# Multi-port ultra-high-vacuum cross

**Who needs it, and why**
- Laboratories with beam lines need a small crossing chamber that joins the line, a pump and instruments.
- Hydrogen given off by the chamber walls now limits their measurements.

**What it must fit**

| Direction | Flange | Centre to face |
|---|---|---|
| Both ends, along the beam | CF160 | 159 mm |
| Down, to the pump | CF100 | 184 mm |
| Up, left, right | CF40 | 176 mm |

- The existing line and instruments fix these positions. All axes meet in one point.
- Faces and axes within 1 mm; squareness and turn of the bolt holes within 1°.
- Flanges to ISO 3669, with standard 2 mm copper gaskets.
- Neighbours are bolted on from their own side: M8 on CF160 and CF100, M6 on CF40.
- Bolt holes straddle the plane through the port's axis and the beam; on the ends, the vertical and horizontal planes.

**Targets**
- 1e-11 mbar after 24 hours at 150 °C.
- Helium leakage below 1e-9 mbar l/s. Helium sprayed outside must reach any leak.
- Clear way of 130 mm along the beam and 80 mm to the pump.
- Gauge heads enter the CF40 ports, so nothing may stand into those bores.
- Sealing faces survive repeated openings, with a new gasket each time.
- At most 7 kg, so that one person can lift it onto the pump.
- Safety factor of 3 against collapse under 1 bar outside.

**Loads**
- The chamber stands on the pump's flange.
- Either end carries a 200 N gate valve, its centre of mass 50 mm beyond the face.
- Each CF40 port carries a 50 N instrument, its centre of mass 150 mm beyond the face.

**Business**
- 40 a year.
- Premium product: vacuum performance comes before cost.

## Design

## What the brief decides

The line fixes the six faces and ISO 3669 fixes the flanges. What remains open is the wall material, how the sealing edges are made, and how everything is joined without trapping gas.

- **Air on a blanked CF160 end:** 0.101 N/mm² × π/4 × 166.1² = 2.2 kN.
- **Gate valve:** 200 N × (159 + 50) mm = 42 N m, carried by the pump tube. An instrument on one side adds 50 N × (176 + 150) mm = 16 N m at right angles, so about 45 N m together.
- **Instrument on a side port:** 50 N × (176 − 76 + 150) mm = 12.5 N m where its tube meets the body.

## Low hydrogen against a hard sealing edge

| Option | At the brief's limits | Result |
|---|---|---|
| All stainless steel | flanges alone: 909 cm³ × 8.0 g/cm³ = 7.3 kg | over 7 kg before any tube; more hydrogen in the walls |
| All aluminium | light, low in hydrogen | edge too soft to bite copper repeatedly |
| Cross milled from one aluminium block | 352 × 318 × 360 mm block = 109 kg | nearly all becomes chips, and the edges are still soft |
| Aluminium tubes, steel-faced flanges | 5.7 kg | chosen |

Aluminium cannot be fusion-welded to steel, because the two form brittle compounds. Each flange is therefore cut from plate that is explosion-welded in the solid state. From the front it has 316L steel, 0.5 mm of copper, 0.3 mm of titanium and 6061-T6. The copper and titanium keep steel and aluminium apart, and the titanium keeps the copper from the aluminium. The bond crosses the bore, so it is part of the vacuum wall.

## The knife edge

The tip lies 0.65 mm under the face. When two faces meet, the tips are 1.3 mm apart, so each bites (2 − 1.3) / 2 = 0.35 mm into the gasket. The flat faces are the stop, and the tip cannot touch a bench. The 20° flank pushes copper out against the recess wall, which traps it. A 20° back bevel leaves a strong 90° tip.

The flank is held within 0.05 mm in depth and to Ra 0.8 µm. Two half-round grooves, 1.5 mm wide, run from the rim into the recess and lead helium to the gasket. Holes are tapped right through, so neighbours bolt on from their own side without nuts.

## Tubes and wall

All tubes are drawn 6061-T6 with a 3.2 mm wall, so like thicknesses meet where the ports join the body.

| Tube | Outside | Bore | Clear past the welds |
|---|---|---|---|
| Body | 152.4 mm | 146.0 mm | 143.6 mm |
| Pump | 101.6 mm | 95.2 mm | 92.8 mm |
| CF40 | 44.5 mm | 38.1 mm | 38.1 mm |

A 38.1 mm tube on the CF40 ports would clear only 31.7 mm, which is 3.3 mm too little for a gauge head that needs 35 mm. The 44.5 mm tube lets it in with 3.1 mm to spare.

A long plain body tube collapses at 2E/(1 − ν²) × (t/D)³ = 2 × 69,000/0.91 × (3.2/149.2)³ = 1.5 MPa, or 15 bar. The flanges hold its ends round, which adds margin; the openings take some away.

The openings take about half the body's circumference at the middle. The 2.2 kN end load then gives about 3 MPa on average in what remains.

## Joints that trap no gas

A weld on the outside only would leave the play around each tube open to the vacuum, as a crevice that gives off gas slowly and is hard to clean. I put one continuous weld on the vacuum side of every joint: six at the flanges and four at the body. Outside there are only separate tacks or stitches, so the crevice stays open to air and helium can reach the weld.

**At the flanges**, each tube stands in a socket cut in the aluminium. Tube end and flange together form a vee 2 mm deep and 5 mm wide for the filler. The CF40 weld finishes flush with the bore; the others stand 1.2 mm proud.

**At the body**, a tube could stand on the outer skin, but a jig would then have to centre it and help hold it square. Instead, each opening is counterbored. Its wall centres the tube, and two ledges remain on the flanks. The tube's two flat tips stand on them and set the port's reach. Between the tips, the tube's end is flush with the body's bore.

## Heat beside the bond

The bond must stay below 300 °C while its tube is welded. From the edge of the vee to the aluminium's front there are 9.0 mm on CF160 but only 3.4 mm on CF40. A copper chill is therefore bolted to each flange, and the seam is laid in eight short runs, cooling to 40 °C between them. No sum yet shows that this keeps the peak below 300 °C. It must be worked out for one run on CF40 before release, and a thermocouple at the bond must confirm it.

## Making 40 a year

Nothing here justifies moulds or dies.

| Pieces | Material | Process | What it asks of the shape |
|---|---|---|---|
| Flanges (6), each of four layers | 316L, OFHC copper, titanium grade 2, 6061-T6 | bonded plate bought as rings; turned, flank ground, drilled and tapped | flat layers; all cuts made after bonding; socket in the aluminium only |
| Body tube (1) | 6061-T6 | drawn tube, sawn, faced; openings milled | stock size; openings square to the axis |
| Port tubes (4) | 6061-T6 | drawn tube, sawn, faced; saddle milled | saddle follows the body's bore |
| Welds and tacks | ER4043 filler | AC TIG by hand | torch reaches in through the open ends |

Bought in are the bonded rings, drawn tube and 2.4 mm filler rod. Gaskets and bolts come with the installation.

## Order of assembly

1. Machine the flanges and leak-test each across its bond. Clean all pieces.
2. Seat each port tube in its flange, tack it outside and weld it in the bore.
3. Stand the pump port on its ledges, align its bolt holes, tack it and weld the saddle from inside. Repeat for the three CF40 ports.
4. Fit the two CF160 flanges last, which keeps the torch's way in to the saddles 19 mm shorter. Stitch outside, then weld inside.
5. Measure, leak-test, clean and bake.

## Check against the brief

For the port loads I take a weld 2 mm deep round the tube and the piping factor for an unreinforced branch, 0.9/(3.2/74.6)^⅔ = 7.3. On a CF40 port, bending gives 12.5 N m / 3,110 mm³ = 4.0 MPa and air thrust 0.5 MPa; times 7.3, that is about 33 MPa. On the pump port, bending gives 45 N m / 16,200 mm³ = 2.8 MPa, air thrust 1.7 MPa and weight 0.6 MPa; times 7.3, that is about 37 MPa. Welded 6061 yields at roughly 100 MPa when cold.

| Target | Verdict |
|---|---|
| Six faces, flange sizes, bolt pattern | Met as drawn |
| 1 mm and 1° after welding | To be tested; the drawing asks for 0.5 mm and 0.5° |
| 1e-11 mbar after the bake | To be tested |
| Leakage below 1e-9 mbar l/s | To be tested on every chamber |
| Helium reaches any leak | Met: open crevices and face grooves |
| 130 and 80 mm clear | Met: 143.6 and 92.8 mm |
| Nothing stands into the CF40 bores | Met as drawn, with flush welds; a plug gauge must pass each hand-welded bore |
| Repeated openings | To be tested |
| 7 kg | Met: 5.7 kg |
| Factor of 3 against collapse | Not shown yet: 15 for a plain tube, openings not counted; needs a buckling sum that includes them, or a test with 3 bar more outside than inside |
| Valve and instruments | To be tested: about 37 MPa at most by the sum above; proof-load the first chamber, also at 150 °C |
| Premium cost level | Not costed |

**Open before release**
- The CF40 bond lies only 3.4 mm from the vee and depends on the chill and the welder's pauses. If its peak reaches 300 °C, a thinner steel layer must move the bond away from the vee.
- The factor of 3 against collapse still needs its buckling sum or test.

**Trade-offs I accept**
- The body has 0.8 mm of play on the diameter in its end sockets, so the clamps must centre those flanges.
- The chamber depends on specially bonded plate, and on ten hand welds that must all be tight.

design.py (build123d, millimetres) builds the pieces and their assembly, and ends with product, the parts list, where each made piece names the folder of its shop programs. Its other words: bodies: what moves as one, the first standing still; joins: how the copies of a body hold; order: each copy with the way it comes from, and how far; stands: false if it is held, hung or bolted down; mounted: what a wall, door or bench holds; part_of: the larger machine; carries: the load of its use; yearly: how many are made in a year; spec: the ratings, loads, sizes and flows of such a product; tolerances: datums, sizes and fits that matter, by piece.

FILE: design.py
"""Six-port aluminium UHV cross with explosion-welded bimetal CF flanges."""
from math import pi, radians, sqrt, tan
from typing import NamedTuple

from build123d import *


WALL = 3.2  # all tubes: 1/8 in, drawn seamless, the outside within 0.25; the body would buckle at about 15 bar
COPPER = 0.5
TITANIUM = 0.3  # keeps the copper from the aluminium
KNIFE_DEPTH, FLOOR_DEPTH = 0.65, 1.2  # under the flange's face
KNIFE_ANGLE = 20  # of flank and back bevel, which leaves a tip of 90 degrees
KNIFE_BAND, KNIFE_RA = 0.05, 0.8  # of the sealing flank: its depth either way, and its roughness
RECESS_BAND = 0.1  # by which the gasket's recess may be larger
HOLE_ZONE = 0.2  # position of the bolt holes: half of a bolt's play in the mating flange
RIM_CHAMFER, HOLE_CHAMFER = 0.6, 0.3
LIP_CHAMFER = 0.2  # where the gasket enters the recess, a hand the bore, and a tube its seat
LEAK_GROOVE = 1.5  # width of the half-round grooves that lead helium to the gasket
LEDGE = WALL / 2  # width of the steps in the body's wall that a port's tube stands on
THROAT, VEE_WIDTH = 2, 5  # depth of each seal weld, and width of its groove at a flange
BEAD_HEIGHT = 1.2  # seal welds, on the vacuum side
SOCKET_DAB, SADDLE_DAB = 8, 13  # radius of the crown that each dab of filler leaves
TACK_LEG, TACK_TOP = 5.5, 1.5  # tacks, on the air side, leave each crevice open
RIPPLES, RIPPLE_ANGLE = 8, 2  # a stitch is a row of tacks
STITCH_ANGLES, TACK_ANGLES = range(15, 360, 90), range(45, 360, 90)
SMALL_TACK_ANGLES = range(90, 360, 120)  # between a CF40 flange's bolt holes
FLANK, CROWN, OPPOSITE = 0, 90, (0, 180)  # round a saddle
WELDED_MM, WELDED_DEGREES = 0.5, 0.5  # either way: each port's reach and axis, its squareness and its bolt holes' turn
BOND_CELSIUS = 300  # at most, while a flange is welded
RUNS, PAUSE_CELSIUS = 8, 40  # so its seam is laid in short runs, under a copper chill, and cools between them


class Port(NamedTuple):
    """A fixed, tapped CF flange to ISO 3669, and its tube."""
    name: str
    outside: float
    thick: float
    bolt_circle: float
    bolts: int
    thread: float  # metric coarse, the series
    recess: float  # centres the copper gasket
    knife: float
    tube: float
    play: float  # of the tube in its socket and opening, on the diameter, and the socket's lead-in
    steel: float  # thickness of the stainless layer
    socket: float  # depth of the tube's seat, in the aluminium only
    reach: float  # from the middle of the chamber to the face
    ripple: float  # pitch of the ripples on its seal welds
    proud: float  # height of the weld in the flange's bore
    foot: float = 0  # from the middle of the chamber to the ledges under the tube

    @property
    def bore(self):
        return round(self.tube - 2 * WALL, 1)

    @property
    def clear(self):
        """What passes the weld."""
        return self.bore - 2 * self.proud

    @property
    def bond(self):
        """From the face to the aluminium."""
        return self.steel + COPPER + TITANIUM

    @property
    def seat(self):
        """From the middle of the chamber to the tube's square end."""
        return self.reach - self.thick + self.socket


CF160 = Port("CF160", outside=203, thick=22.3, bolt_circle=181, bolts=20, thread=8, recess=171.4, knife=166.1,
             tube=152.4, play=0.8, steel=7, socket=3, reach=159, ripple=5, proud=BEAD_HEIGHT)
CF100 = Port("CF100", outside=152, thick=19.9, bolt_circle=130.3, bolts=16, thread=8, recess=120.6, knife=115.3,
             tube=101.6, play=0.4, steel=6, socket=3, reach=184, ripple=5, proud=BEAD_HEIGHT, foot=56)
CF40 = Port("CF40", outside=70, thick=12.7, bolt_circle=58.7, bolts=6, thread=6, recess=48.3, knife=41.9,
            tube=44.5, play=0.4, steel=4.5, socket=1.5, reach=176, ripple=2.8, proud=0, foot=71.2)  # flush, for gauge heads

MIDDLE = Pos(0, 0, CF100.reach)  # the chamber stands on its pump flange
WAYS = {  # each turns +z out of a port
    CF100: [Rot(0, 180, 0)],
    CF40: [Rot(0, angle, 0) for angle in (-90, 0, 90)],
    CF160: [Rot(angle, 0, 90) for angle in (90, -90)],
}
ALONG_BODY = (90, 0, -20)  # lays a cylinder along y


def bolt_pattern(cf):
    """The holes straddle the leak-check grooves, which lie along y."""
    return PolarLocations(cf.bolt_circle / 2, cf.bolts, start_angle=90 + 180 / cf.bolts)


def knife_profile(cf):
    """(r, z) of the CF gasket seat: bore, foot of the bevel, tip, root, top of the recess wall."""
    slope = tan(radians(KNIFE_ANGLE))
    return [(cf.bore / 2, -FLOOR_DEPTH),
            (cf.knife / 2 - slope * (FLOOR_DEPTH - KNIFE_DEPTH), -FLOOR_DEPTH),
            (cf.knife / 2, -KNIFE_DEPTH),
            (cf.recess / 2, -KNIFE_DEPTH - slope * (cf.recess - cf.knife) / 2),
            (cf.recess / 2, 0)]


def rise(diameter, aside):
    """Height of a cylinder's skin over its axis, at a distance to the side."""
    return sqrt((diameter / 2) ** 2 - aside ** 2)


def on_body(diameter, radius, angle):
    """A point of a circle round a port's axis, laid on the body's skin or bore."""
    x, y, _ = Vector(radius, 0).rotate(Axis.Z, angle)
    return Vector(x, y, rise(diameter, x))


def weld_groove(cf):
    """The bore, with the vee that a tube's end at z = 0 and its flange form together."""
    r = cf.bore / 2
    with BuildPart() as groove:
        with BuildSketch(Plane.XZ):
            Polygon((0, 0), (r + THROAT, 0), (r, VEE_WIDTH / 2), (r, VEE_WIDTH), (0, VEE_WIDTH), align=None)
            mirror(about=Plane.XZ)
        revolve(axis=Axis.Z)
    return groove.part


# A flange is one ring of plate that is bought explosion-welded: 316L, copper, titanium, 6061-T6.
# Its layers are machined together, and share one origin: the middle of the face.

def make_flange_face(cf):
    seat = knife_profile(cf)
    with BuildPart() as face:
        with BuildSketch(Plane.XZ) as section:
            Polygon((cf.bore / 2, -cf.steel), (cf.outside / 2, -cf.steel), (cf.outside / 2, 0), *seat[::-1], align=None)
            chamfer([section.vertices().sort_by_distance(lip)[0] for lip in (seat[0], seat[-1])], LIP_CHAMFER)
        revolve(axis=Axis.Z)
        chamfer(face.faces().sort_by(Axis.Z)[-1].outer_wire().edges(), RIM_CHAMFER)
        with bolt_pattern(cf):
            CounterSinkHole(cf.thread / 2, cf.thread / 2 + HOLE_CHAMFER, counter_sink_angle=90)
        with GridLocations(0, cf.outside, 1, 2):
            Cylinder(LEAK_GROOVE / 2, cf.outside - cf.recess + LEAK_GROOVE, rotation=(90, 0, 90), mode=Mode.SUBTRACT)
    return face.part


def make_interlayer(cf, depth, thickness):
    with BuildPart() as layer:
        with BuildSketch(Plane.XY.offset(-depth)):
            Circle(cf.outside / 2)
        extrude(amount=-thickness)
        Hole(cf.bore / 2)
        with bolt_pattern(cf):
            Hole(cf.thread / 2)
    return layer.part


def make_copper_layer(cf):
    return make_interlayer(cf, cf.steel, COPPER)


def make_titanium_layer(cf):
    return make_interlayer(cf, cf.steel + COPPER, TITANIUM)


def make_flange_back(cf):
    rear = Plane((0, 0, -cf.thick), x_dir=(1, 0, 0), z_dir=(0, 0, -1))
    with BuildPart() as back:
        with BuildSketch(rear):
            Circle(cf.outside / 2)
        extrude(amount=cf.bond - cf.thick)
        with Locations(rear):
            CounterBoreHole(cf.bore / 2, (cf.tube + cf.play) / 2, cf.socket)
        mouth, rim = back.edges().group_by(Axis.Z)[0].sort_by(SortBy.RADIUS)
        chamfer(rim, RIM_CHAMFER)
        chamfer(mouth, cf.play)
        add(Pos(0, 0, cf.socket - cf.thick) * weld_groove(cf), mode=Mode.SUBTRACT)
        with Locations(rear), bolt_pattern(cf):
            CounterSinkHole(cf.thread / 2, cf.thread / 2 + HOLE_CHAMFER, counter_sink_angle=90)
    return back.part


def make_body_tube():
    """Each opening is counterbored: its wall centres the port's tube, and its floor remains as two ledges."""
    with BuildPart() as body:
        Cylinder(CF160.tube / 2, 2 * CF160.seat, rotation=ALONG_BODY)
        chamfer(body.edges().filter_by(GeomType.CIRCLE), LIP_CHAMFER)
        Cylinder(CF160.bore / 2, 2 * CF160.seat, rotation=ALONG_BODY, mode=Mode.SUBTRACT)
        add([Rot(*ALONG_BODY) * Pos(0, 0, end * CF160.seat) * weld_groove(CF160) for end in (-1, 1)], mode=Mode.SUBTRACT)
        for cf in CF100, CF40:
            with Locations([way * Pos(0, 0, CF160.tube / 2) for way in WAYS[cf]]):
                CounterBoreHole(cf.tube / 2 - LEDGE, (cf.tube + cf.play) / 2, CF160.tube / 2 - cf.foot, depth=cf.tube / 2)
    return body.part


def make_port_tube(cf):
    """The flange's end is on z = 0. The saddle is flush with the body's bore; its two flat tips stand on the ledges."""
    with BuildPart() as tube:
        with BuildSketch():
            Circle(cf.tube / 2)
        extrude(amount=cf.foot - cf.seat)
        chamfer(tube.edges().filter_by(GeomType.CIRCLE), LIP_CHAMFER)
        Hole(cf.bore / 2)
        add(weld_groove(cf), mode=Mode.SUBTRACT)
        with Locations((0, 0, -cf.seat)):
            Cylinder(CF160.bore / 2, 2 * cf.tube, rotation=ALONG_BODY, mode=Mode.SUBTRACT)
    return tube.part


# The welder's filler, without the parent metal that melts under it: beads of even dabs, and conical tacks

def make_socket_bead(cf):
    """Fills the vee over the tube's end at z = 0."""
    with BuildPart() as bead:
        with PolarLocations(cf.clear / 2 + SOCKET_DAB, round(pi * cf.bore / cf.ripple)):
            Sphere(SOCKET_DAB)
        add(weld_groove(cf), mode=Mode.INTERSECT)
    return bead.part


def make_saddle_bead(cf):
    """Lies round a port's mouth in the body's bore, and fills the steps under the tube's tips."""
    count = round(pi * cf.tube / cf.ripple)
    seam = [on_body(CF160.bore, cf.tube / 2, 360 * k / count) for k in range(count)]
    with BuildPart() as bead:
        with Locations([p + Vector(p.X, 0, p.Z).normalized() * (SADDLE_DAB - BEAD_HEIGHT) for p in seam]):
            Sphere(SADDLE_DAB, rotation=(90, 0, 90))
        with BuildPart(mode=Mode.INTERSECT):
            Cylinder(CF160.bore / 2, 2 * cf.tube, rotation=ALONG_BODY)
            Cylinder(cf.tube / 2 - LEDGE, 2 * cf.foot)
        Hole(cf.bore / 2, cf.seat)
    return bead.part


def make_flange_tack(cf, ripples=1):
    """Lies between a flange's back and its tube, whose end is on z = 0."""
    with BuildPart() as tack:
        with Locations((0, 0, -cf.socket - TACK_LEG / 2)):
            with PolarLocations(cf.tube / 2, ripples, angular_range=ripples * RIPPLE_ANGLE):
                Cone(TACK_TOP, TACK_LEG, TACK_LEG, rotation=(0, 0, 180))
        Hole(cf.tube / 2, cf.seat)
    return tack.part


def make_saddle_tack(cf, angle):
    """Lies between the body and a port's tube."""
    foot = on_body(CF160.tube, cf.tube / 2, angle)
    with BuildPart() as tack:
        with Locations(Plane(foot, x_dir=(0, 1, 0), z_dir=(foot.X, 0, foot.Z))):
            Cone(2 * TACK_LEG - TACK_TOP, TACK_TOP, 2 * TACK_LEG)
        Hole(cf.tube / 2, cf.seat)
        Cylinder(CF160.tube / 2, 2 * cf.tube, rotation=ALONG_BODY, mode=Mode.SUBTRACT)
    return tack.part


def on_ports(cf, distance, piece, angles=(0,)):
    """Copies on each port of one size, so far from the middle of the chamber."""
    return [MIDDLE * way * Pos(0, 0, distance) * Rot(0, 0, angle) * piece for way in WAYS[cf] for angle in angles]


if __name__ == "__main__":
    assembly = Compound(children=[
        MIDDLE * make_body_tube(),  # Body tube-1
        *on_ports(CF100, CF100.seat, make_port_tube(CF100)),  # CF100 tube
        *on_ports(CF40, CF40.seat, make_port_tube(CF40)),  # CF40 tube
        *on_ports(CF160, CF160.reach, make_flange_face(CF160)),  # CF160 flange face
        *on_ports(CF160, CF160.reach, make_copper_layer(CF160)),  # CF160 copper layer
        *on_ports(CF160, CF160.reach, make_titanium_layer(CF160)),  # CF160 titanium layer
        *on_ports(CF160, CF160.reach, make_flange_back(CF160)),  # CF160 flange back
        *on_ports(CF100, CF100.reach, make_flange_face(CF100)),  # CF100 flange face
        *on_ports(CF100, CF100.reach, make_copper_layer(CF100)),  # CF100 copper layer
        *on_ports(CF100, CF100.reach, make_titanium_layer(CF100)),  # CF100 titanium layer
        *on_ports(CF100, CF100.reach, make_flange_back(CF100)),  # CF100 flange back
        *on_ports(CF40, CF40.reach, make_flange_face(CF40)),  # CF40 flange face
        *on_ports(CF40, CF40.reach, make_copper_layer(CF40)),  # CF40 copper layer
        *on_ports(CF40, CF40.reach, make_titanium_layer(CF40)),  # CF40 titanium layer
        *on_ports(CF40, CF40.reach, make_flange_back(CF40)),  # CF40 flange back
        *on_ports(CF160, CF160.seat, make_socket_bead(CF160)),  # CF160 socket bead
        *on_ports(CF100, CF100.seat, make_socket_bead(CF100)),  # CF100 socket bead
        *on_ports(CF40, CF40.seat, make_socket_bead(CF40)),  # CF40 socket bead
        *on_ports(CF100, 0, make_saddle_bead(CF100)),  # CF100 saddle bead
        *on_ports(CF40, 0, make_saddle_bead(CF40)),  # CF40 saddle bead
        *on_ports(CF160, CF160.seat, make_flange_tack(CF160, RIPPLES), STITCH_ANGLES),  # CF160 stitch
        *on_ports(CF100, CF100.seat, make_flange_tack(CF100), TACK_ANGLES),  # CF100 flange tack
        *on_ports(CF40, CF40.seat, make_flange_tack(CF40), SMALL_TACK_ANGLES),  # CF40 flange tack
        *on_ports(CF100, 0, make_saddle_tack(CF100, FLANK), OPPOSITE),  # CF100 flank tack
        *on_ports(CF100, 0, make_saddle_tack(CF100, CROWN), OPPOSITE),  # CF100 crown tack
        *on_ports(CF40, 0, make_saddle_tack(CF40, FLANK), OPPOSITE),  # CF40 flank tack
        *on_ports(CF40, 0, make_saddle_tack(CF40, CROWN), OPPOSITE),  # CF40 crown tack
    ])

BODY, ALUMINIUM = "Body tube-1", "aluminium 6061-T6"
LAYERS = {"flange back": ALUMINIUM, "titanium layer": "titanium grade 2",
          "copper layer": "copper OFHC", "flange face": "stainless steel 316L"}
# Only the rod is bought: the welder makes each bead, tack and stitch in place
FILLER = {"bought": "TIG filler rod ER4043, 2.4 mm, melted into the joint", "material": "aluminium", "finish": "aluminium"}
BEHIND_FLANGE = {CF160: ("stitch", STITCH_ANGLES), CF100: ("flange tack", TACK_ANGLES),
                 CF40: ("flange tack", SMALL_TACK_ANGLES)}
CELSIUS = [-200, 150]  # from cryogenic service to the bake
pieces, joins, mates, walls, flows = {}, [], [], [], []


def made(name, n, material):
    pieces[name] = {"folder": name.lower().replace(" ", "_"), "material": material, "finish": material}
    walls.append(f"{name}-{n}")
    return walls[-1]


def seal(name, n, a, b, **way_in):
    """The step that lays a continuous AC TIG weld between two copies."""
    pieces[name], bead = FILLER, f"{name}-{n}"
    walls.append(bead)
    joins.extend([[a, b, "weld"], [bead, a, "weld"], [bead, b, "weld"]])
    return {"put": [bead], **way_in}


def tacks(cf, n, parents, kind, angles):
    """The steps that tack two copies together, round a tube."""
    pieces[f"{cf.name} {kind}"] = FILLER
    copies = [f"{cf.name} {kind}-{(n - 1) * len(angles) + k + 1}" for k in range(len(angles))]
    joins.extend([copy, parent, "weld"] for copy in copies for parent in parents)
    # "from" is the side that the rod is fed from
    return [{"put": [copy], "from": Plane(WAYS[cf][n - 1] * Rot(0, 0, angle)).x_dir, "travel": 60}
            for copy, angle in zip(copies, angles)]


def face_tolerances(cf):
    """From the face and the recess wall: the recess, the knife edge's sealing flank, the bolt holes."""
    _, _, tip, root, _ = knife_profile(cf)
    wall, flank = [cf.recess / 2, 0, -KNIFE_DEPTH], [(tip[0] + root[0]) / 2, 0, (tip[1] + root[1]) / 2]
    return {"general": "ISO 2768-fH", "datums": [[cf.outside / 2 - 1, 0, 0], wall],
            "features": [{"at": wall, "size": [0, RECESS_BAND]}, {"at": flank, "place": KNIFE_BAND, "ra": KNIFE_RA},
                         *({"at": hole.position - (0, 0, cf.steel / 2), "position": HOLE_ZONE} for hole in bolt_pattern(cf))]}


order = [{"put": [made("Body tube", 1, ALUMINIUM)]}]
for cf, ways in WAYS.items():  # the radial ports first, while the torch reaches in through the open ends
    for n, way in enumerate(ways, 1):
        out, group = Plane(way).z_dir, f"{cf.name} port {n}"
        stack = [made(f"{cf.name} {layer}", n, material) for layer, material in LAYERS.items()]
        joins += [[a, b, "weld"] for a, b in zip(stack, stack[1:])]
        mates.append([stack[-1], f"{cf.name} flange", MIDDLE.position + out * cf.reach, out])
        if cf != CF100:  # rest gas, from each port to the pump
            flows.append({"of": "vacuum", "bar": -1, "in": MIDDLE.position + out * (cf.reach - cf.steel),
                          "out": [0, 0, CF100.steel], "bore": min(cf.clear, CF100.clear)})
        tube = BODY if cf == CF160 else made(f"{cf.name} tube", n, ALUMINIUM)
        # The layers are bonded as plate before any cut, and never stacked as finished rings
        aside = [{"put": stack[:1]}] + [{"put": [layer], "from": out, "travel": 20} for layer in stack[1:]]
        welds = tacks(cf, n, (tube, stack[0]), *BEHIND_FLANGE[cf])
        welds.append(seal(f"{cf.name} socket bead", n, stack[0], tube, in_place="poured"))  # it runs molten into its vee
        if tube != BODY:  # the ledges in the body's wall set its reach and hold it square
            aside += [{"put": [tube], "from": -out, "travel": 20}, *welds]
            welds = [*tacks(cf, n, (tube, BODY), "crown tack", [CROWN + angle for angle in OPPOSITE]),
                     *tacks(cf, n, (tube, BODY), "flank tack", [FLANK + angle for angle in OPPOSITE]),
                     seal(f"{cf.name} saddle bead", n, tube, BODY, path=[out * -60, [0, -220, 0]])]  # the torch's way
        order += [{"group": group, "steps": aside}, {"put": ["@" + group], "from": out, "travel": 40}, *welds]

product = {
    "name": "Six-port CF vacuum cross",
    "yearly": 40,
    "pieces": pieces,
    "bodies": {"chamber": [BODY]},
    "joins": joins,
    "order": order,
    "part_of": "ultra-high-vacuum system",
    "stands": False, "mounted": ["CF100 flange face-1"],  # stands by itself when bare; in use bolted to a pump
    "carries": [{"on": ["CF160 flange face-1"], "newtons": 200},  # a gate valve
                {"on": ["CF40 flange face-1"], "newtons": 50}],  # a gas analyser
    "tolerances": {f"{cf.name} flange face": face_tolerances(cf) for cf in WAYS},
    "spec": {
        "mates": mates, "vacuum": walls, "mbar": 1e-11, "bake_c": CELSIUS[1], "range_c": CELSIUS, "celsius": CELSIUS,
        "size": [2 * CF40.reach, 2 * CF160.reach, CF100.reach + CF40.reach], "grams": 5700,
        "loads": [{"in": BODY, "bar": -1}],
        "flows": flows,
    },
}
